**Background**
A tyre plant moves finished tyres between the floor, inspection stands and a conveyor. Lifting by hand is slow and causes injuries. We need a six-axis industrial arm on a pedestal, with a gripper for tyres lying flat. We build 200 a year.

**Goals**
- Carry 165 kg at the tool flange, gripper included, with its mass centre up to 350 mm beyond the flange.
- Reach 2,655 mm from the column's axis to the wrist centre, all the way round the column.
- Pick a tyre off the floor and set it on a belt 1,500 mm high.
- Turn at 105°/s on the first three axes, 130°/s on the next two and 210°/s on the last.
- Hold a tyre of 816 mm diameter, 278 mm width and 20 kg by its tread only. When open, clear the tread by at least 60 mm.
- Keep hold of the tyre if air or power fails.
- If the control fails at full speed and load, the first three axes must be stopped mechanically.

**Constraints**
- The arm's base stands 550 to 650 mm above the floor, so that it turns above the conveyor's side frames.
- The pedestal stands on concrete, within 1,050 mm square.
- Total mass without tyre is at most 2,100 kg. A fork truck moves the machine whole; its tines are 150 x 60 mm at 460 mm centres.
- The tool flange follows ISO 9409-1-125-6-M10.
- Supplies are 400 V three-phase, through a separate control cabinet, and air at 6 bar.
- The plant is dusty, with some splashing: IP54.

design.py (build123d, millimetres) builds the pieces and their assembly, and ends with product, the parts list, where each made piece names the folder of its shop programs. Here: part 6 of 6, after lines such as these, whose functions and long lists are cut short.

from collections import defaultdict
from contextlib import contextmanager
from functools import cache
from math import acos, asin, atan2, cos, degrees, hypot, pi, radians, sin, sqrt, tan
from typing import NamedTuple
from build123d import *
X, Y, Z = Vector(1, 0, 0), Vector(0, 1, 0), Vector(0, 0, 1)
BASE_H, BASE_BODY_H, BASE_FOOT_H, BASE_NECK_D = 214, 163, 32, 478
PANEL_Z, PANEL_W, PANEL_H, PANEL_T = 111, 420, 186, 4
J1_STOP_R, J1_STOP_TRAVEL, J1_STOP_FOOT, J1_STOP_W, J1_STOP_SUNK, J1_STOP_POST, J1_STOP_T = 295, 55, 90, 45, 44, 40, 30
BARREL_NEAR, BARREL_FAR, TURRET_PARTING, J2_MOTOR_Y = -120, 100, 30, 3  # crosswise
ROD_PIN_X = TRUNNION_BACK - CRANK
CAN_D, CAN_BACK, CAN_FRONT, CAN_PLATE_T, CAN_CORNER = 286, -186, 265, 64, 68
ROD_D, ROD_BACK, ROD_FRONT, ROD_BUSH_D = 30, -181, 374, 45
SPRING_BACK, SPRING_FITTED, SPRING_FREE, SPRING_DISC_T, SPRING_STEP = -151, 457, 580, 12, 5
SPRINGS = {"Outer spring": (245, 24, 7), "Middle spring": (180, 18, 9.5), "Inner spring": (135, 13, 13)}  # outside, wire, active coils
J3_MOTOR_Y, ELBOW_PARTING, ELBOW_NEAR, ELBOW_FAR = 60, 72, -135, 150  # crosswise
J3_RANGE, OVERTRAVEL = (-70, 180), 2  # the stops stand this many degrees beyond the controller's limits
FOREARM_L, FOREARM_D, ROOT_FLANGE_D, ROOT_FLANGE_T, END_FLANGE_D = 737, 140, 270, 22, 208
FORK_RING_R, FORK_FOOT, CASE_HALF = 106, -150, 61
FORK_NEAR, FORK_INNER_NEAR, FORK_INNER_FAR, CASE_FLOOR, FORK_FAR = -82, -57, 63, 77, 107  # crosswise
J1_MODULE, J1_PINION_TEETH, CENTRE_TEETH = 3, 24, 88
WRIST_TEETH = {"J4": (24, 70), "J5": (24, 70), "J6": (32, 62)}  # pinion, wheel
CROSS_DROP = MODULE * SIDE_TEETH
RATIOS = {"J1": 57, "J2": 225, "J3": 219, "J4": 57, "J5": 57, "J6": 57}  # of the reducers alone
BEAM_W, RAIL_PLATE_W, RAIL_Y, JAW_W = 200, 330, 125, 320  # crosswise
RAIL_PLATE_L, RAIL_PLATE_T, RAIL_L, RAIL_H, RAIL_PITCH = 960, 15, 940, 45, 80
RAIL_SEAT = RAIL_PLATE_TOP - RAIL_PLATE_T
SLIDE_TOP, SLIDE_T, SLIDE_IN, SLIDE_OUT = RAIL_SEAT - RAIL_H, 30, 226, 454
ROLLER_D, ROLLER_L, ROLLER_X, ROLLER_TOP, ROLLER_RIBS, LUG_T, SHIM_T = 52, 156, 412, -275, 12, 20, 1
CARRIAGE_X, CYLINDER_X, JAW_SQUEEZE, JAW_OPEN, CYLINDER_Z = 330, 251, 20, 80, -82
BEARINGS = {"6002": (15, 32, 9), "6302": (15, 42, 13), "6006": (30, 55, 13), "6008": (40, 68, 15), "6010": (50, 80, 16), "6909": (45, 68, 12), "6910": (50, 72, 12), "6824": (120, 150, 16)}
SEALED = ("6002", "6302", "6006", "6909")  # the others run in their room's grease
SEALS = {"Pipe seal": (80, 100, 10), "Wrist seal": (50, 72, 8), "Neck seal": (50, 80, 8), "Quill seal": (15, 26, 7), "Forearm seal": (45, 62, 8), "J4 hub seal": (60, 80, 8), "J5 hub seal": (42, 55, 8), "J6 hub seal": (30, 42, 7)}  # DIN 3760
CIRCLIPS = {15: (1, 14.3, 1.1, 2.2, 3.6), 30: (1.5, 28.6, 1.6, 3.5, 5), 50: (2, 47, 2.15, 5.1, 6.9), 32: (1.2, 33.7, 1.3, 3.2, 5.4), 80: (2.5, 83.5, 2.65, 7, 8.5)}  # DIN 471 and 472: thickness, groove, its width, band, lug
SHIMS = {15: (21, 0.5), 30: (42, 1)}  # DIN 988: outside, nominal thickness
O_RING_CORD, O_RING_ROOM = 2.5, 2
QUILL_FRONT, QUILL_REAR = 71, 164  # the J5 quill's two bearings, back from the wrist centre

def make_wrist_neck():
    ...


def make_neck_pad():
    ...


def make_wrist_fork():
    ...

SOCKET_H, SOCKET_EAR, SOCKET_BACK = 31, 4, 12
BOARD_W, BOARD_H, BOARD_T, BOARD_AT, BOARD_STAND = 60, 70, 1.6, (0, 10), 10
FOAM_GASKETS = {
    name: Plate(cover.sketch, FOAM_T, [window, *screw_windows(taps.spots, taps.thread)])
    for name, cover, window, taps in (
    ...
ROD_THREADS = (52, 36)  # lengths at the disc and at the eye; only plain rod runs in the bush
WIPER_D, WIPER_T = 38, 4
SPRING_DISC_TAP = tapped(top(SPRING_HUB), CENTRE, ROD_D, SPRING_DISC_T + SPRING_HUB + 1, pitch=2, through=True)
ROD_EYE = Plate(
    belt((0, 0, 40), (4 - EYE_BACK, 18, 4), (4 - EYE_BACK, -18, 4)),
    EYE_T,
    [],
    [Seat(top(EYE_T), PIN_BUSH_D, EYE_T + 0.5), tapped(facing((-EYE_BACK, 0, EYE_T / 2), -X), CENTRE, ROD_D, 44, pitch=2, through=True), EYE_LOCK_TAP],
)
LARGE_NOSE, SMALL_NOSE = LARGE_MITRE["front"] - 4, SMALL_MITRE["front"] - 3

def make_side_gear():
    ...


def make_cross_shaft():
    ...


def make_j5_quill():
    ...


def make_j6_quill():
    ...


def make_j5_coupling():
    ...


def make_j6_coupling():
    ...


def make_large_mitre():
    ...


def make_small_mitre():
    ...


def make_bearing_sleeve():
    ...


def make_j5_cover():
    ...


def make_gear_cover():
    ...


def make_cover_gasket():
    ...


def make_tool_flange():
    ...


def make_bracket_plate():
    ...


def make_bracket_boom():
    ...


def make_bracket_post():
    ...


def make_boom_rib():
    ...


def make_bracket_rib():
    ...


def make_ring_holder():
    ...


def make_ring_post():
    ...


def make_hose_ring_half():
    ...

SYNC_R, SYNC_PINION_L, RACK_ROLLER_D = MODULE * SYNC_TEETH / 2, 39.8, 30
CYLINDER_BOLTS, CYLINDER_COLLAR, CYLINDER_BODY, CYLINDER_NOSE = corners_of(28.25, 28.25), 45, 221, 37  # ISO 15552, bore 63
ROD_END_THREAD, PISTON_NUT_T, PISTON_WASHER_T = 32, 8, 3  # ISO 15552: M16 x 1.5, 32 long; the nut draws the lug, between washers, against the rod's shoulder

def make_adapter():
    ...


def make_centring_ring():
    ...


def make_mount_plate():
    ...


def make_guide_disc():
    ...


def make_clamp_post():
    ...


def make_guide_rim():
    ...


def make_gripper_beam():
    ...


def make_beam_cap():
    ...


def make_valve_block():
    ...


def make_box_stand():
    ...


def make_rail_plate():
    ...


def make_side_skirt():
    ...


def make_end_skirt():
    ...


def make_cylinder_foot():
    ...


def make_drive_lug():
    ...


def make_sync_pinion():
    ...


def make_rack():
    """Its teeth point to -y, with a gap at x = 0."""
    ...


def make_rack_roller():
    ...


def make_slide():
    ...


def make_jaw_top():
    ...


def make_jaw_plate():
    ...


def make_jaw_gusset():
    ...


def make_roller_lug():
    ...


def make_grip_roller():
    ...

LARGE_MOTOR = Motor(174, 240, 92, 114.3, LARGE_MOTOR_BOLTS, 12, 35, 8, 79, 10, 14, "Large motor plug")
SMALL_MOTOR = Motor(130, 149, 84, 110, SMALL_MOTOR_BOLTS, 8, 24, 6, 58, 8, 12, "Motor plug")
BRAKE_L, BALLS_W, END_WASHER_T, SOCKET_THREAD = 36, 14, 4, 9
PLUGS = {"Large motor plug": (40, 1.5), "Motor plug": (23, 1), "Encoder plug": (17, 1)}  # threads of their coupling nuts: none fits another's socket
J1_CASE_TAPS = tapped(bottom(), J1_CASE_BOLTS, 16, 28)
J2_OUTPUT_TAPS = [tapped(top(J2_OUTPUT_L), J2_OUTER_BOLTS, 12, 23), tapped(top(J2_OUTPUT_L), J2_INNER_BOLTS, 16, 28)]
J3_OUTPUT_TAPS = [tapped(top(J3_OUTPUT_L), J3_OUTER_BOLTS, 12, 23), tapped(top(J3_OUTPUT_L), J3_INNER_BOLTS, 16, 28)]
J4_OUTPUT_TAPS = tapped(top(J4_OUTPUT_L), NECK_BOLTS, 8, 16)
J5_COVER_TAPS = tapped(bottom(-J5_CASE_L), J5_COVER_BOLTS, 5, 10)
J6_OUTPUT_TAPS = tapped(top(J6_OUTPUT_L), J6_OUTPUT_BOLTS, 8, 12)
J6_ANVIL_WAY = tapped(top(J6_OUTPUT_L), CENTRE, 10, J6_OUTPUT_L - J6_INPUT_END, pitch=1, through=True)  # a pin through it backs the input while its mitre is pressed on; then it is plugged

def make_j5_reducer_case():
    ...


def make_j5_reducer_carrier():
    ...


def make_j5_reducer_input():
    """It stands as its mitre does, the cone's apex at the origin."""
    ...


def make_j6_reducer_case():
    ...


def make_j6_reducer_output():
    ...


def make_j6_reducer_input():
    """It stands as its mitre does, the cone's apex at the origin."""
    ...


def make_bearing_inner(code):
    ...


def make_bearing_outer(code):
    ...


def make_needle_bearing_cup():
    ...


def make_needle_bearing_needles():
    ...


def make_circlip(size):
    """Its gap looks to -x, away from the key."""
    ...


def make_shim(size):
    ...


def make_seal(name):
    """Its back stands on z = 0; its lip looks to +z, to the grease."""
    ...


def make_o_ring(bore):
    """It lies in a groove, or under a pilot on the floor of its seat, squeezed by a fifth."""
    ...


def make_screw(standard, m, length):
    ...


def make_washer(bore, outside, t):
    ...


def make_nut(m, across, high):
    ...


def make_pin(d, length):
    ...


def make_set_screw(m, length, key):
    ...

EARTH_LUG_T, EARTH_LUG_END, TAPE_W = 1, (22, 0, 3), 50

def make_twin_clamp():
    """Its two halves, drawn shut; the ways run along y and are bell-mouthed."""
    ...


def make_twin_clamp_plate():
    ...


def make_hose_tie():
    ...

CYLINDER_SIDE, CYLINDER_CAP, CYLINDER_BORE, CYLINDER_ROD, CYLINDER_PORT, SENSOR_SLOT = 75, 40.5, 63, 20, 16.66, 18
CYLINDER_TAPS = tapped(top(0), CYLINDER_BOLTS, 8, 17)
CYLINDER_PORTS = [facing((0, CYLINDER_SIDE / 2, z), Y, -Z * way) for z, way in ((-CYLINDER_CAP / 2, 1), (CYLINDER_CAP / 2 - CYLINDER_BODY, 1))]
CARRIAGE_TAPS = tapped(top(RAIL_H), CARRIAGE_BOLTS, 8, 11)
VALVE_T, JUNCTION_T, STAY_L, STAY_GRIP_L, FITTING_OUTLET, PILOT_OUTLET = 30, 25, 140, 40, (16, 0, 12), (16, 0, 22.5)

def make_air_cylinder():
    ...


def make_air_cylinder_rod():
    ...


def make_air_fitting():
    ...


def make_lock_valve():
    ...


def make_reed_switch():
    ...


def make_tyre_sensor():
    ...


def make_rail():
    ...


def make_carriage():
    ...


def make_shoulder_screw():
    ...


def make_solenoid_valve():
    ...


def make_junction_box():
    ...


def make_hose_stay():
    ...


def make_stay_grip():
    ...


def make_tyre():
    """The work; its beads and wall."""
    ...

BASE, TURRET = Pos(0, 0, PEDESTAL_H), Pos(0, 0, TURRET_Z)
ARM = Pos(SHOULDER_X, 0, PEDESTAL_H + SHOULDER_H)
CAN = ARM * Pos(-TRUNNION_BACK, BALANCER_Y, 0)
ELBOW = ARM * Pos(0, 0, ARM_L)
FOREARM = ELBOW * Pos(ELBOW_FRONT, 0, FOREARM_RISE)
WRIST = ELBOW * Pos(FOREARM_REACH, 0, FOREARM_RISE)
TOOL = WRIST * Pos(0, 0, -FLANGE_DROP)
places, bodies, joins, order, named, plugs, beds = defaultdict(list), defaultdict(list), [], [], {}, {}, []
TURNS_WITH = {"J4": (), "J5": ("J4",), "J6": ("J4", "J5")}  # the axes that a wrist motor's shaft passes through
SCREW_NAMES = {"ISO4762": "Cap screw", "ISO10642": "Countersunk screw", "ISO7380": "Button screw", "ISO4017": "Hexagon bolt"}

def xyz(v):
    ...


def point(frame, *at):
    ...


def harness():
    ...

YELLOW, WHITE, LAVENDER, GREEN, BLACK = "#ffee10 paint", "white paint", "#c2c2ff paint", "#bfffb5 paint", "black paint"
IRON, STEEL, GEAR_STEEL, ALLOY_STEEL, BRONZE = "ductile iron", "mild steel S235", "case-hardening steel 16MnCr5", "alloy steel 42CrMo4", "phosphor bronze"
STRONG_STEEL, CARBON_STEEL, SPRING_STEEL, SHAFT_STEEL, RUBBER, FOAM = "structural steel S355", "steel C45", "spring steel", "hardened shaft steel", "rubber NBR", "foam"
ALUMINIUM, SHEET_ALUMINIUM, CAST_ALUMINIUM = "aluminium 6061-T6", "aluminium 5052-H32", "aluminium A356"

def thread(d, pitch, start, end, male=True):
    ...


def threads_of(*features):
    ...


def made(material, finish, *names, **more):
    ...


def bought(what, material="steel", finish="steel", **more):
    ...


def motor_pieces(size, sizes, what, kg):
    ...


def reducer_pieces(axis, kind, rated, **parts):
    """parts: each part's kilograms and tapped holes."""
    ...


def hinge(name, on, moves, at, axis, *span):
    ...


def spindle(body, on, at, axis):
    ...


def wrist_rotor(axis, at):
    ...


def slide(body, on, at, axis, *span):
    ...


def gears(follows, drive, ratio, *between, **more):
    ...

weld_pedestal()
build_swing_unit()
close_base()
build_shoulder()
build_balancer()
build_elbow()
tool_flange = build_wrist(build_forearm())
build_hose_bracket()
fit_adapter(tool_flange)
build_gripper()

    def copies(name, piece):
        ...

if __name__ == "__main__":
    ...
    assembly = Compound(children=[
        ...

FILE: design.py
        *copies("J5 quill", make_j5_quill()),  # J5 quill
        *copies("J6 quill", make_j6_quill()),  # J6 quill
        *copies("J5 coupling", make_j5_coupling()),  # J5 coupling
        *copies("J6 coupling", make_j6_coupling()),  # J6 coupling
        *copies("Quill seal", make_seal("Quill seal")),  # Quill seal
        *copies("Bearing 6008 outer ring", make_bearing_outer("6008")),  # Bearing 6008 outer ring
        *copies("Bearing 6008 inner ring", make_bearing_inner("6008")),  # Bearing 6008 inner ring
        *copies("Bearing 6910 outer ring", make_bearing_outer("6910")),  # Bearing 6910 outer ring
        *copies("Bearing 6910 inner ring", make_bearing_inner("6910")),  # Bearing 6910 inner ring
        *copies("Circlip 15", make_circlip(15)),  # Circlip 15
        *copies("Circlip 30", make_circlip(30)),  # Circlip 30
        *copies("Circlip 32", make_circlip(32)),  # Circlip 32
        *copies("Circlip 50", make_circlip(50)),  # Circlip 50
        *copies("Circlip 80", make_circlip(80)),  # Circlip 80
        *copies("Bearing 6010 outer ring", make_bearing_outer("6010")),  # Bearing 6010 outer ring
        *copies("Bearing 6010 inner ring", make_bearing_inner("6010")),  # Bearing 6010 inner ring
        *copies("Neck seal", make_seal("Neck seal")),  # Neck seal
        *copies("Shim 15", make_shim(15)),  # Shim 15
        *copies("Shim 30", make_shim(30)),  # Shim 30
        *copies("Large mitre", make_large_mitre()),  # Large mitre
        *copies("Pilot bearing cup", make_needle_bearing_cup()),  # Pilot bearing cup
        *copies("Pilot bearing", make_needle_bearing_needles()),  # Pilot bearing
        *copies("Small mitre", make_small_mitre()),  # Small mitre
        *copies("Wrist neck", make_wrist_neck()),  # Wrist neck
        *copies("Neck pad", make_neck_pad()),  # Neck pad
        *copies("O-ring 95", make_o_ring(95)),  # O-ring 95
        *copies("Wrist seal", make_seal("Wrist seal")),  # Wrist seal
        *copies("Wrist fork", make_wrist_fork()),  # Wrist fork
        *copies("O-ring 155", make_o_ring(155)),  # O-ring 155
        *copies("J5 reducer input", make_j5_reducer_input()),  # J5 reducer input
        *copies("J5 reducer case", make_j5_reducer_case()),  # J5 reducer case
        *copies("J5 reducer carrier", make_j5_reducer_carrier()),  # J5 reducer carrier
        *copies("O-ring 107", make_o_ring(107)),  # O-ring 107
        *copies("O-ring 136", make_o_ring(136)),  # O-ring 136
        *copies("J5 cover", make_j5_cover()),  # J5 cover
        *copies("O-ring 52", make_o_ring(52)),  # O-ring 52
        *copies("Bearing sleeve", make_bearing_sleeve()),  # Bearing sleeve
        *copies("Cross shaft", make_cross_shaft()),  # Cross shaft
        *copies("Side gear", make_side_gear()),  # Side gear
        *copies("Cover gasket", make_cover_gasket()),  # Cover gasket
        *copies("Gear cover", make_gear_cover()),  # Gear cover
        *copies("J6 reducer input", make_j6_reducer_input()),  # J6 reducer input
        *copies("J6 reducer case", make_j6_reducer_case()),  # J6 reducer case
        *copies("J6 reducer output", make_j6_reducer_output()),  # J6 reducer output
        *copies("Tool flange", make_tool_flange()),  # Tool flange
        *copies("Bracket plate", make_bracket_plate()),  # Bracket plate
        *copies("Bracket boom", make_bracket_boom()),  # Bracket boom
        *copies("Bracket rib", make_bracket_rib()),  # Bracket rib
        *copies("Bracket post", make_bracket_post()),  # Bracket post
        *copies("Ring holder", make_ring_holder()),  # Ring holder
        *copies("Boom rib", make_boom_rib()),  # Boom rib
        *copies("Ring post", make_ring_post()),  # Ring post
        *copies("Hose ring half", make_hose_ring_half()),  # Hose ring half
        *copies("Set screw", make_set_screw(8, 10, 4)),  # Set screw
        *copies("Hose tie", make_hose_tie()),  # Hose tie
        *copies("Twin clamp", make_twin_clamp()),  # Twin clamp
        *copies("Twin clamp plate", make_twin_clamp_plate()),  # Twin clamp plate
        *copies("Clamp post", make_clamp_post()),  # Clamp post
        *copies("Adapter", make_adapter()),  # Adapter
        *copies("Centring ring", make_centring_ring()),  # Centring ring
        *copies("Flange dowel", make_pin(10, 20)),  # Flange dowel
        *copies("Beam dowel", make_pin(8, 30)),  # Beam dowel
        *copies("Leg dowel", make_pin(5, 16)),  # Leg dowel
        *copies("Dowel 6", make_pin(6, 16)),  # Dowel 6
        *copies("Guide disc", make_guide_disc()),  # Guide disc
        *copies("Guide rim", make_guide_rim()),  # Guide rim
        *copies("Guide post", make_pin(8, 40)),  # Guide post
        *copies("Hose stay", make_hose_stay()),  # Hose stay
        *copies("Stay nut", make_nut(10, 16, 5)),  # Stay nut
        *copies("Stay grip", make_stay_grip()),  # Stay grip
        *copies("Mount plate", make_mount_plate()),  # Mount plate
        *copies("Gripper beam", make_gripper_beam()),  # Gripper beam
        *copies("Air cylinder", make_air_cylinder()),  # Air cylinder
        *copies("Air cylinder rod", make_air_cylinder_rod()),  # Air cylinder rod
        *copies("Reed switch", make_reed_switch()),  # Reed switch
        *copies("Air fitting", make_air_fitting()),  # Air fitting
        *copies("Lock valve", make_lock_valve()),  # Lock valve
        *copies("Cylinder foot", make_cylinder_foot()),  # Cylinder foot
        *copies("Rail plate", make_rail_plate()),  # Rail plate
        *copies("Rail", make_rail()),  # Rail
        *copies("Sync pinion", make_sync_pinion()),  # Sync pinion
        *copies("Rack roller", make_rack_roller()),  # Rack roller
        *copies("Shoulder screw", make_shoulder_screw()),  # Shoulder screw
        *copies("Carriage", make_carriage()),  # Carriage
        *copies("Drive lug", make_drive_lug()),  # Drive lug
        *copies("Piston nut", make_nut(16, 24, PISTON_NUT_T)),  # Piston nut
        *copies("Washer M16", make_washer(17, 30, PISTON_WASHER_T)),  # Washer M16
        *copies("Slide", make_slide()),  # Slide
        *copies("Rack", make_rack()),  # Rack
        *copies("Tyre sensor", make_tyre_sensor()),  # Tyre sensor
        *copies("Jaw top", make_jaw_top()),  # Jaw top
        *copies("Jaw plate", make_jaw_plate()),  # Jaw plate
        *copies("Jaw gusset", make_jaw_gusset()),  # Jaw gusset
        *copies("Roller lug", make_roller_lug()),  # Roller lug
        *copies("Grip roller", make_grip_roller()),  # Grip roller
        *copies("Roller shim", make_washer(11, 17, SHIM_T)),  # Roller shim
        *copies("Side skirt", make_side_skirt()),  # Side skirt
        *copies("Beam cap", make_beam_cap()),  # Beam cap
        *copies("End skirt", make_end_skirt()),  # End skirt
        *copies("Valve block", make_valve_block()),  # Valve block
        *copies("Solenoid valve", make_solenoid_valve()),  # Solenoid valve
        *copies("Box stand", make_box_stand()),  # Box stand
        *copies("Junction box", make_junction_box()),  # Junction box
        *copies("Tyre", make_tyre()),  # Tyre
        *copies("Cap screw M16x80", make_screw("ISO4762", 16, 80)),  # Cap screw M16x80
        *copies("Cap screw M6x10", make_screw("ISO4762", 6, 10)),  # Cap screw M6x10
        *copies("Cap screw M8x12", make_screw("ISO4762", 8, 12)),  # Cap screw M8x12
        *copies("Cap screw M6x16", make_screw("ISO4762", 6, 16)),  # Cap screw M6x16
        *copies("Cap screw M16x65", make_screw("ISO4762", 16, 65)),  # Cap screw M16x65
        *copies("Hexagon bolt M20x70", make_screw("ISO4017", 20, 70)),  # Hexagon bolt M20x70
        *copies("Cap screw M10x25", make_screw("ISO4762", 10, 25)),  # Cap screw M10x25
        *copies("Cap screw M12x35", make_screw("ISO4762", 12, 35)),  # Cap screw M12x35
        *copies("Cap screw M4x8", make_screw("ISO4762", 4, 8)),  # Cap screw M4x8
        *copies("Cap screw M3x6", make_screw("ISO4762", 3, 6)),  # Cap screw M3x6
        *copies("Cap screw M12x45", make_screw("ISO4762", 12, 45)),  # Cap screw M12x45
        *copies("Cap screw M12x50", make_screw("ISO4762", 12, 50)),  # Cap screw M12x50
        *copies("Cap screw M16x55", make_screw("ISO4762", 16, 55)),  # Cap screw M16x55
        *copies("Cap screw M10x55", make_screw("ISO4762", 10, 55)),  # Cap screw M10x55
        *copies("Cap screw M12x30", make_screw("ISO4762", 12, 30)),  # Cap screw M12x30
        *copies("Countersunk screw M8x25", make_screw("ISO10642", 8, 25)),  # Countersunk screw M8x25
        *copies("Countersunk screw M6x20", make_screw("ISO10642", 6, 20)),  # Countersunk screw M6x20
        *copies("Cap screw M16x50", make_screw("ISO4762", 16, 50)),  # Cap screw M16x50
        *copies("Button screw M5x12", make_screw("ISO7380", 5, 12)),  # Button screw M5x12
        *copies("Button screw M6x10", make_screw("ISO7380", 6, 10)),  # Button screw M6x10
        *copies("Cap screw M10x40", make_screw("ISO4762", 10, 40)),  # Cap screw M10x40
        *copies("Cap screw M8x20", make_screw("ISO4762", 8, 20)),  # Cap screw M8x20
        *copies("Cap screw M8x45", make_screw("ISO4762", 8, 45)),  # Cap screw M8x45
        *copies("Cap screw M8x25", make_screw("ISO4762", 8, 25)),  # Cap screw M8x25
        *copies("Cap screw M8x35", make_screw("ISO4762", 8, 35)),  # Cap screw M8x35
        *copies("Cap screw M8x70", make_screw("ISO4762", 8, 70)),  # Cap screw M8x70
        *copies("Cap screw M8x30", make_screw("ISO4762", 8, 30)),  # Cap screw M8x30
        *copies("Cap screw M5x16", make_screw("ISO4762", 5, 16)),  # Cap screw M5x16
        *copies("Hexagon bolt M8x50", make_screw("ISO4017", 8, 50)),  # Hexagon bolt M8x50
        *copies("Cap screw M6x20", make_screw("ISO4762", 6, 20)),  # Cap screw M6x20

        *copies("Cap screw M10x20", make_screw("ISO4762", 10, 20)),  # Cap screw M10x20
        *copies("Cap screw M10x35", make_screw("ISO4762", 10, 35)),  # Cap screw M10x35
        *copies("Countersunk screw M5x25", make_screw("ISO10642", 5, 25)),  # Countersunk screw M5x25
        *copies("Cap screw M6x30", make_screw("ISO4762", 6, 30)),  # Cap screw M6x30
        *copies("Button screw M10x35", make_screw("ISO7380", 10, 35)),  # Button screw M10x35
        *copies("Hexagon bolt M8x16", make_screw("ISO4017", 8, 16)),  # Hexagon bolt M8x16
        *copies("Button screw M4x10", make_screw("ISO7380", 4, 10)),  # Button screw M4x10
        *copies("Cap screw M6x50", make_screw("ISO4762", 6, 50)),  # Cap screw M6x50
        *copies("Cap screw M4x40", make_screw("ISO4762", 4, 40)),  # Cap screw M4x40
        *copies("Cap screw M4x35", make_screw("ISO4762", 4, 35)),  # Cap screw M4x35
        *copies("Cap screw M5x40", make_screw("ISO4762", 5, 40)),  # Cap screw M5x40
        *copies("Cap screw M6x40", make_screw("ISO4762", 6, 40)),  # Cap screw M6x40
        *copies("Countersunk screw M12x35", make_screw("ISO10642", 12, 35)),  # Countersunk screw M12x35
        *copies("Countersunk screw M8x16", make_screw("ISO10642", 8, 16)),  # Countersunk screw M8x16
    ])

    cylinder, rail = "ISO air cylinder 63 x 100, with fitted slot sensor, 1870 N at 6 bar", f"profile rail and carriage 30, long, {RAIL_L} long, 47.3 kN"
    rod_l, low_apex = ROD_FRONT - ROD_BACK, point(WRIST, 0, 0, -CROSS_DROP)
    first_stage = {axis: -wheel / pinion for axis, (pinion, wheel) in WRIST_TEETH.items()}
    product = {
        "name": "Six-axis tyre-handling robot, 165 kg, on a pedestal",
        "yearly": 200,
        "pieces": {
            **made(STEEL, LAVENDER, "Floor plate", "Top plate", "Side wall", "End wall", "Fork tube"),
            **made(IRON, WHITE, "Base"),
            **made(IRON, YELLOW, "Turret", "Lower arm", "Forearm", "Wrist neck", "Wrist fork", "Balancer can", "Balancer front plate"),
            **made(CAST_ALUMINIUM, YELLOW, "Elbow housing"),  # temper T6
            **made(STEEL, WHITE, "Base cover", "Connector panel", "Base floor"),
            **made(STEEL, BLACK, "Tool panel", "Mount plate"),
            **made(STEEL, YELLOW, "Cable clamp", "Arm plate"),
            **made(STRONG_STEEL, "blackened steel", "J1 stop keeper"),
            **made(FOAM, "black rubber", *FOAM_GASKETS),
            **made(STRONG_STEEL, YELLOW, "Balancer cover", "J3 stop"),
            **made(STEEL, "blackened steel", "Crush tube", "Crush cup"),
            **made("FR4", "green plastic", "Backup board"),
            **made(GEAR_STEEL, "steel", "Centre gear", "J1 pinion", "J4 pinion", "J5 pinion", "J6 pinion", "J4 wheel", "J5 wheel", "J6 wheel", "Side gear", "Large mitre", "Small mitre"),
            **made(SHAFT_STEEL, "ground steel", "J4 shaft"),
            **made(ALLOY_STEEL, "ground steel", "J5 shaft", "J6 shaft"),
            **made(ALLOY_STEEL, "steel", "Cross shaft", "J5 quill", "J5 coupling", "J6 coupling", "Tool flange"),
            **made(CARBON_STEEL, "steel", "Cable pipe", "J6 quill", "Bearing sleeve", "Centring ring", "Rack"),
            **made(ALLOY_STEEL, "blackened steel", "Trunnion pin", "Rod pin", "J1 stop dog", "J1 stop slider"),
            **made(BRONZE, "bronze", "Trunnion bush", "Eye bush", "Rod bush", "Sync pinion", "Rack roller"),
            **made(ALLOY_STEEL, "chrome", "Balancer rod", threads=[thread(ROD_D, 2, Z * z, Z * (z + length)) for z, length in zip((0, rod_l - ROD_THREADS[1]), ROD_THREADS)]),
            **made(CARBON_STEEL, "steel", "Spring disc", threads=threads_of(SPRING_DISC_TAP)),
            **made(CARBON_STEEL, YELLOW, "Rod eye", threads=threads_of(ROD_EYE.cuts[1])),
            **made(SPRING_STEEL, "blackened steel", *SPRINGS),
            **made(RUBBER, "black rubber", "Cover gasket", "Neck pad"),
            **made(ALUMINIUM, YELLOW, "J5 cover", "Gear cover", "Guide rim"),
            **made(ALUMINIUM, GREEN, "Bracket plate", "Bracket boom", "Bracket post", "Boom rib", "Bracket rib"),
            **made(ALUMINIUM, BLACK, "Ring holder", "Guide disc", "Clamp post"),
            **made(ALUMINIUM, "#ffffb5 paint", "Ring post", "Box stand"),
            **made(ALUMINIUM, "aluminium", "Hose ring half", "Adapter", "Rail plate", "Cylinder foot", "Drive lug", "Grip roller"),
            **made(ALUMINIUM, WHITE, "Gripper beam", "Slide"),
            **made(STEEL, WHITE, "Jaw top", "Jaw plate", "Jaw gusset", "Roller lug"),
            **made(SHEET_ALUMINIUM, WHITE, "Side skirt", "End skirt", "Beam cap"),
            **made(ALUMINIUM, "#bfbf11 paint", "Valve block"),
            **motor_pieces("Large", LARGE_MOTOR, "AC servo motor 400 V 5.5 kW, 30 N m at 19 A, 80 N m peak at 50 A, 4000 rpm, flange 174, with spring brake and absolute encoder", 29),
            **motor_pieces("Small", SMALL_MOTOR, "AC servo motor 400 V 2.5 kW, 8 N m at 5 A, 24 N m peak at 15 A, 4000 rpm, flange 130, with spring brake and absolute encoder", 11),
            **reducer_pieces("J1", "hollow", 4900, case=(30, J1_CASE_TAPS), output=(46,), input=(3,)),
            **reducer_pieces("J2", "solid", 4900, case=(16,), output=(44, *J2_OUTPUT_TAPS), input=(1,)),
            **reducer_pieces("J3", "solid", 4400, case=(11,), output=(30, *J3_OUTPUT_TAPS), input=(1,)),
            **reducer_pieces("J4", "hollow", 980, case=(5.5,), output=(8.5, J4_OUTPUT_TAPS), input=(0.8,)),
            **reducer_pieces("J5", "solid", 980, case=(4.5, J5_COVER_TAPS), carrier=(6.5,), input=(0.7,)),
            **reducer_pieces("J6", "solid", 490, case=(3.8,), output=(4, J6_OUTPUT_TAPS, J6_ANVIL_WAY), input=(0.2,)),
            **{f"Bearing {code} {ring} ring": bought("deep-groove ball bearing {} {} x {} x {}, C3".format(code, *sizes) + ", sealed" * (code in SEALED), "bearing steel") for code, sizes in BEARINGS.items() for ring in ("outer", "inner")},
            **{name: bought("drawn cup needle bearing HK1512, 15 x 21 x 12", "bearing steel", grams=grams) for name, grams in (("Pilot bearing", 4.95), ("Pilot bearing cup", 6.05))},
            **{f"Circlip {d}": bought(f"{'shaft circlip DIN 471' if floor < d else 'bore circlip DIN 472'} {d} x {t}, groove {floor} x {width}", SPRING_STEEL, "blackened steel", flexible=True) for d, (t, floor, width, *_) in CIRCLIPS.items()},
            **{f"Shim {d}": bought(f"shim ring {d} x {outside} x {t}, steel, DIN 988") for d, (outside, t) in SHIMS.items()},
            "Wave spring": bought("wave spring washer for bearing 6909, 67.4 x 58 x 0.8, 5 high when free, 190 N", SPRING_STEEL, flexible=True),
            "Rod wiper": bought(f"press-in rod wiper {ROD_D} x {WIPER_D} x {WIPER_T}, nbr", RUBBER, "black rubber"),
            **{name: bought(f"{name} x {O_RING_CORD}, NBR 70", "rubber NBR", "black rubber") for name in places if name.startswith("O-ring")},
            **{name: bought("rotary shaft seal {} x {} x {}, type A, nbr".format(*sizes), "rubber NBR", "black rubber") for name, sizes in SEALS.items()},
            "Key 5": bought("parallel key DIN6885 A 5 x 5 x 16, steel C45"),
            "Key 8": bought("parallel key DIN6885 A 8 x 7 x 16, steel C45"),
            **{name: {"bought": f"{standard} {name.split()[-1]}", "finish": "zinc steel" if standard == "ISO4017" else "blackened steel"} for standard, kind in SCREW_NAMES.items() for name in places if name.startswith(kind)},
            "Washer M20": {"bought": "ISO7089 M20"},
            "Large end washer": bought("shaft end washer 10.5 x 42 x 4"),
            "Small end washer": bought("shaft end washer 8.4 x 36 x 4"),
            "Rod nut": bought("thin hexagon nut DIN 439 M30x2", threads=[thread(ROD_D, 2, Z * 0, Z * 15, False)]),
            "Piston nut": {"bought": "ISO4035 M16x1.5"},
            "Washer M16": {"bought": "ISO7089 M16"},
            "Stay nut": {"bought": "ISO4035 M10", "finish": "blackened steel"},
            "Set screw": {"bought": "ISO4026 M8x10"},
            "Lock screw": {"bought": "ISO4026 M6x6"},
            "Roller shim": bought("shim ring DIN 988 11 x 17 x 1"),
            "Flange dowel": {"bought": "ISO2338 10x20"},
            "Base dowel": {"bought": "ISO2338 16x40"},
            "Stop dowel": {"bought": "ISO2338 20x60"},
            "Beam dowel": {"bought": "ISO2338 8x30"},
            "Leg dowel": {"bought": "ISO2338 5x16"},
            "Dowel 6": {"bought": "ISO2338 6x16"},
            "Guide post": {"bought": "ISO2338 8x40", "finish": "blackened steel"},
            "Hose stay": {"bought": f"ROD M10x{STAY_L}", "finish": "blackened steel"},
            "Stay grip": bought("cylindrical knob 16 x 40, M10", "PA6", "black plastic", threads=[thread(10, 1.5, Z * 0, Z * 15, False)]),
            "Shoulder screw": bought("shoulder screw ISO 7379 16 x 40, M12, its thread cut to 14", threads=[thread(12, 1.75, Z * 0, Z * -14)]),
            "Standoff": bought("hexagon standoff M3 x 10, male and female", "brass", "brass", threads=[thread(3, 0.5, Z * 0, Z * -PANEL_T), thread(3, 0.5, Z * BOARD_STAND, Z * (BOARD_STAND - 6), False)]),
            "Grease nipple": bought("short straight grease nipple M10x1", threads=[thread(10, 1, Z * 0, Z * -5.5)]),
            "Grease plug": bought("taper screw plug DIN906 M10x1, steel, hexagon socket 5", finish="blackened steel", threads=[thread(10, 1, Z * 0, Z * -8)]),
            "Stop buffer": bought("rubber stop buffer 44 x 8 with stud M10", "rubber", "black rubber", grams=45, threads=[thread(10, 1.5, Z * 0, Z * -14)]),
            "Cup buffer": bought("push-in rubber buffer 44 x 8 for a hole of 26", "rubber", "black rubber"),
            "Core plug": bought("push-in blanking plug 60", "rubber", "#ffee10 plastic"),
            **{
                name: bought(f"keyed angled circular plug M{PLUGS[name][0]}, {rating}, IP67", "zinc", "black plastic", grams=grams, threads=[thread(*PLUGS[name], Z * 0, Z * SOCKET_THREAD, False)])
                for name, rating, grams in (("Large motor plug", "6 poles, 630 V 70 A", 260), ("Motor plug", "6 poles, 630 V 30 A", 70), ("Encoder plug", "12 poles, 50 V 3 A", 35))
            },
            "Power socket": bought("heavy-duty bulkhead connector, 500 V, 12 poles of 63 A and 24 of 16 A, earthed housing, keyed", "aluminium", WHITE, grams=450),
            "Signal socket": bought("heavy-duty bulkhead connector, 72 poles, 50 V 5 A, keyed", "aluminium", WHITE, grams=320),
            "Battery box": bought("panel battery case with four C cells, 6 V", "ABS", "white plastic", grams=400),
            "Tool socket": bought("bulkhead connector with side-entry hood, 24 poles, 24 V, keyed", "aluminium", WHITE, grams=160),
            "Air socket": bought("bulkhead air coupling block for 8 mm hose", "aluminium", WHITE, grams=110),
            "Air inlet": bought("bulkhead push-in fitting 8 mm, M12x1", "brass", "blackened steel", threads=[thread(12, 1, Z * 0, Z * -SOCKET_BACK)]),
            "Inlet nut": bought("bulkhead lock nut M12x1", "brass", "nickel", threads=[thread(12, 1, Z * 0, Z * 4, False)]),
            "Earth lug": bought("earth ring terminal 4 mm2, hole 6.4", "copper", "nickel"),
            **{name: bought(f"self-fusing rubber tape, {TAPE_W} wide", "rubber EPDM", "black rubber") for name in ("Base wrap", "Cable wrap")},
            "Pipe bushing": bought("push-in cable grommet for a hole of 72", "TPU", "black plastic"),
            "Grommet": bought("slit cable grommet for a hole of 36, two cables, IP54", RUBBER, "black rubber"),
            "Harness gland": bought("slit multi-cable gland for a hole of 88, 14 cables, IP54", RUBBER, "black rubber"),
            "Hose tie": bought("cable tie 7.6 x 540", "PA6", "#ffee10 plastic"),
            "Twin clamp": bought("twin hose clamp body DIN 3015-3, group 1, for 8 and 8 mm, elastomer", "TPE", "black plastic"),
            "Twin clamp plate": bought("cover plate for twin clamp DIN 3015-3, group 1", finish="blackened steel"),
            "Air cylinder": bought(cylinder, "aluminium", "anodised aluminium", grams=1630, threads=threads_of(CYLINDER_TAPS) + [thread(CYLINDER_PORT, 1.337, p.origin, p.offset(-10).origin, False) for p in CYLINDER_PORTS]),
            "Air cylinder rod": bought(cylinder, finish="chrome", grams=670, threads=[thread(16, 1.5, Z * CYLINDER_NOSE, Z * (CYLINDER_NOSE + ROD_END_THREAD))]),
            "Air fitting": bought("push-in tee G3/8 for 6 and 4 mm hose, with exhaust throttle", "brass", "nickel", grams=50, threads=[thread(CYLINDER_PORT, 1.337, Z * 0, Z * -8)]),
            "Lock valve": bought("pilot-operated check valve G3/8 for 6 mm hose, with exhaust throttle and manual release", "brass", "nickel", grams=70, threads=[thread(CYLINDER_PORT, 1.337, Z * 0, Z * -8)]),
            "Reed switch": bought(cylinder, "PA6", "black plastic"),
            "Tyre sensor": bought("diffuse light sensor M12x1, 24 V", "brass", "nickel", grams=25, threads=[thread(12, 1, Z * 0, Z * -45)]),
            "Solenoid valve": bought("pneumatic solenoid valve 5/2, 24 V DC, two coils, detented, twin push-in outlets", "aluminium", "#bfbf11 paint", grams=260),
            "Junction box": bought("sensor and air junction box 24 V with pressure switch and check valve", "PA6", "#ffffb5 plastic", grams=110),
            "Rail": bought(rail, "bearing steel", "ground steel", grams=4200),
            "Carriage": bought(rail, "bearing steel", "ground steel", grams=1160, threads=threads_of(CARRIAGE_TAPS)),
            "Tyre": bought("tyre 275/65 R18", "rubber", "#4a4a44 rubber", grams=20000, prop=True),
        },
        "bodies": dict(bodies),
        "joins": joins,
        "joints": [
            hinge("J1", "base", "turret", TURRET.position, Z, -180, 180),
            hinge("J2", "turret", "lower arm", point(ARM, 0, BARREL_FAR, 0), Y, -60, 75),
            hinge("J3", "lower arm", "forearm", point(ELBOW, 0, ELBOW_FAR, 0), -Y, *J3_RANGE),  # with J2, 385 against the horizon
            hinge("J4", "forearm", "wrist neck", point(FOREARM, FOREARM_L + 20, 0, 0), X, -360, 360),
            hinge("J5", "wrist neck", "wrist fork", point(WRIST, 0, FORK_NEAR, 0), -Y, 90 - 125, 90 + 125),
            hinge("J6", "wrist fork", "gripper", point(WRIST, 0, 0, FORK_FOOT - 12), -Z, -360, 360),
            slide("J1 stop", "base", point(BASE, 0, J1_STOP_R, BASE_H - J1_STOP_SUNK / 2), X, -J1_STOP_TRAVEL, J1_STOP_TRAVEL),  # the dog picks it up at 172 degrees either way, and is stopped at 182
            spindle("J1 gear", "turret", TURRET.position, Z),
            spindle("J1 rotor", "turret", places["Large motor"][0].position, Z),
            spindle("J2 rotor", "turret", places["Large motor"][1].position, Y),
            spindle("J3 rotor", "forearm", places["Large motor"][2].position, Y),
            *[joint for axis, at in zip(TURNS_WITH, places["Small motor"]) for joint in wrist_rotor(axis, at.position)],
            spindle("J4 shaft", "forearm", FOREARM.position, X),
            spindle("J5 shaft", "wrist neck", point(WRIST, -QUILL_REAR - 6, 0, 0), X),
            spindle("J6 shaft with J5", "wrist neck", point(WRIST, -LARGE_NOSE - 6, 0, 0), X),  # J5's share of the J6 shaft's one turn
            spindle("J6 shaft", "J6 shaft with J5", point(WRIST, -LARGE_NOSE - 6, 0, 0), X),
            spindle("J5 input", "wrist neck", point(WRIST, 0, FORK_NEAR, 0), -Y),
            spindle("upper cross shaft", "wrist fork", point(WRIST, 0, CASE_FLOOR, 0), Y),
            spindle("lower cross shaft", "wrist fork", low_apex + Y * CASE_FLOOR, Y),
            spindle("J6 input", "wrist fork", point(WRIST, 0, 0, FORK_FOOT), -Z),
            hinge("balancer", "turret", "balancer", CAN.position, Y, -21, 21),
            slide("balancer rod", "balancer", point(CAN, CAN_FRONT, 0, 0), X, 0, 202),
            slide("front jaw", "gripper", point(TOOL, CARRIAGE_X, RAIL_Y, SLIDE_TOP), X, -JAW_SQUEEZE, JAW_OPEN),
            slide("rear jaw", "gripper", point(TOOL, -CARRIAGE_X, RAIL_Y, SLIDE_TOP), -X, -JAW_SQUEEZE, JAW_OPEN),
            spindle("sync pinion", "gripper", point(TOOL, 0, 0, RAIL_SEAT - 20), Z),
        ],
        "stops": [{"joint": "J1 stop", "at": side * J1_STOP_TRAVEL, "between": ["J1 stop slider-1", f"Crush tube-{k}"]} for k, side in ((1, 1), (2, -1))],
        "loops": [{"between": ["balancer rod", "lower arm"], "at": xyz(point(CAN, ROD_PIN_X, 0, 0)), "axis": xyz(Y)}],
        "springs": [{"copy": f"{name}-1", "from": ["balancer rod", xyz(places[name][0].position)], "to": ["balancer", xyz(point(places[name][0], 0, 0, SPRING_FITTED))]} for name in SPRINGS],
        "couples": [
            gears("J1 gear", "J1", RATIOS["J1"], "J1 reducer input-1", "J1 reducer output-1", unit=True),
            gears("J1 rotor", "J1 gear", -CENTRE_TEETH / J1_PINION_TEETH, "J1 pinion-1", "Centre gear-1"),
            gears("J2 rotor", "J2", RATIOS["J2"], "J2 reducer input-1", "J2 reducer output-1", unit=True),
            gears("J3 rotor", "J3", RATIOS["J3"], "J3 reducer input-1", "J3 reducer output-1", unit=True),
            gears("J4 shaft", "J4", RATIOS["J4"], "J4 reducer input-1", "J4 reducer output-1", unit=True),
            gears("J5 input", "J5", RATIOS["J5"], "J5 reducer input-1", "J5 reducer case-1", unit=True),
            gears("J5 shaft", "J5 input", 1, named["J5 shaft mitre"], named["J5 input mitre"]),
            gears("J6 input", "J6", RATIOS["J6"], "J6 reducer input-1", "J6 reducer output-1", unit=True),
            gears("lower cross shaft", "J6 input", -1, named["lower cross shaft mitre"], named["J6 input mitre"]),
            gears("upper cross shaft", "lower cross shaft", -1, "Side gear-1", "Side gear-2"),
            gears("J6 shaft", "upper cross shaft", 1, named["J6 shaft mitre"], named["upper cross shaft mitre"]),
            gears("J6 shaft with J5", "J5", -1, named["J6 shaft mitre"], named["upper cross shaft mitre"]),
            *[gears(f"{axis} rotor", f"{axis} shaft", first_stage[axis], f"{axis} pinion-1", f"{axis} wheel-1") for axis in TURNS_WITH],
            *[gears(f"{axis} rotor with J4", "J4", first_stage[axis], f"{axis} pinion-1", f"{axis} wheel-1") for axis in ("J5", "J6")],
            gears("J6 rotor with J5", "J6 shaft with J5", first_stage["J6"], "J6 pinion-1", "J6 wheel-1"),
            gears("sync pinion", "front jaw", -degrees(1 / SYNC_R), "Sync pinion-1", "Rack-1"),
            gears("rear jaw", "sync pinion", -radians(SYNC_R), "Rack-2", "Sync pinion-1"),
        ],
        # Rated torque is the least of the reducer's rating and motor x ratio x 0.8.
        # Starts and stops draw on the peak; stretched out under full load, the controller takes a second to bring J2 to speed (8700 N m).
        "drives": [
            {"joint": "J1", "by": named["J1 motor"], "rated": 4900, "peak": 12250, "speed": 105, "brake": True},
            {"joint": "J2", "by": named["J2 motor"], "rated": 4900, "peak": 12250, "speed": 105, "brake": True},
            {"joint": "J3", "by": named["J3 motor"], "rated": 4400, "peak": 11000, "speed": 105, "brake": True},
            {"joint": "J4", "by": named["J4 motor"], "rated": 980, "peak": 2000, "speed": 130, "brake": True},
            {"joint": "J5", "by": named["J5 motor"], "rated": 980, "peak": 2000, "speed": 130, "brake": True, "with": "J4"},
            {"joint": "J6", "by": named["J6 motor"], "rated": 490, "peak": 1000, "speed": 210, "brake": True, "with": "J5"},  # it turns with J4 too
            {"joint": "front jaw", "by": named["front jaw"], "rated": 1180, "peak": 1680, "speed": 150},  # the rear jaw has a like cylinder on the same valve; the racks only keep step
        ],
        "tools": [{"on": "Tool flange-1", "at": xyz(TOOL.position), "payload_kg": 165}],
        # Rails, all from the cabinet through the two sockets of the base:
        #   400 V three-phase from six amplifiers; the motors give 1.6 N m/A, which leaves them their 4000 rpm.
        #   J1 to J3: 19 A, 50 A for a second, on 4 mm2 cores (cable 15 across, 90 C, good for 22 A in this bundle).
        #   J4 to J6: 5 A, 15 A for a second, on 0.75 mm2 (cable 9 across).
        #   Earth: a core to each motor's frame, and 4 mm2 from the power socket to the lug in the base. Breaker and fuses are in the cabinet.
        #   90 V DC 0.5 A from the cabinet's brake outputs, on two more cores of each motor cable; the brakes close without it.
        #   5 V 0.3 A and the serial pair of each encoder, on a cable of its own from the signal socket.
        #   6 V 1 mA from the battery box through the backup board to the signal socket, and on along the encoder cables.
        #   24 V 2 A on the tool lead to the junction box: two outputs for the valve's coils; inputs for shut, open, tyre present and air pressure.
        #   6 bar air from the inlet through the elbow's coupling and the junction box to the valve and both cylinders;
        #   if air, power or a hose fails, the lock valve in each cylinder's closing port keeps the jaws shut only until its air has leaked away;
        #   the rail clamps that must hold them after that aren't drawn yet.
        # The stop buttons are on the cabinet and its pendant; they open the amplifiers' contactors and the brake supply.
        "cables": harness(),
        # Each of these pairs is screwed up, its dowel holes are reamed through both pieces, and it stays a pair; the slip side is then opened to H7.
        "tolerances": {"together": [["Rail plate", "Gripper beam"], ["Slide", "Rack"], ["Elbow housing", "J3 stop"]]},
        "order": order,
        "show": [
            {"move": {"J1": -60, "J2": 55, "J3": -15, "J5": 70, "J6": 90}, "seconds": 1.5},
            {"move": {"front jaw": JAW_OPEN}, "seconds": 0.6},
            {"move": {"front jaw": 0}, "seconds": 0.6},
            {"move": {"J1": 45, "J2": -15, "J3": 0, "J4": 45, "J5": 85, "J6": -45}, "seconds": 2},
            {"move": {"J1": 0, "J2": 0, "J3": 0, "J4": 0, "J5": 0, "J6": 0}, "seconds": 1.5},
        ],
        "stands": False,
        "mounted": ["Floor plate-1"],
        "spec": {
            "grams": 1845000,  # the arm's 1210 kg; pedestal 550 and gripper with bracket 85 are estimates
            "ip": 54,
            "mates": [["Tool flange-1", "PCD 125"]],
            "loads": [{"on": "Tool flange-1", "newtons": 1620, "way": xyz(-Z), "at": xyz(TOOL.position)}, {"in": "Air cylinder-1", "bar": 6}],
        },
    }
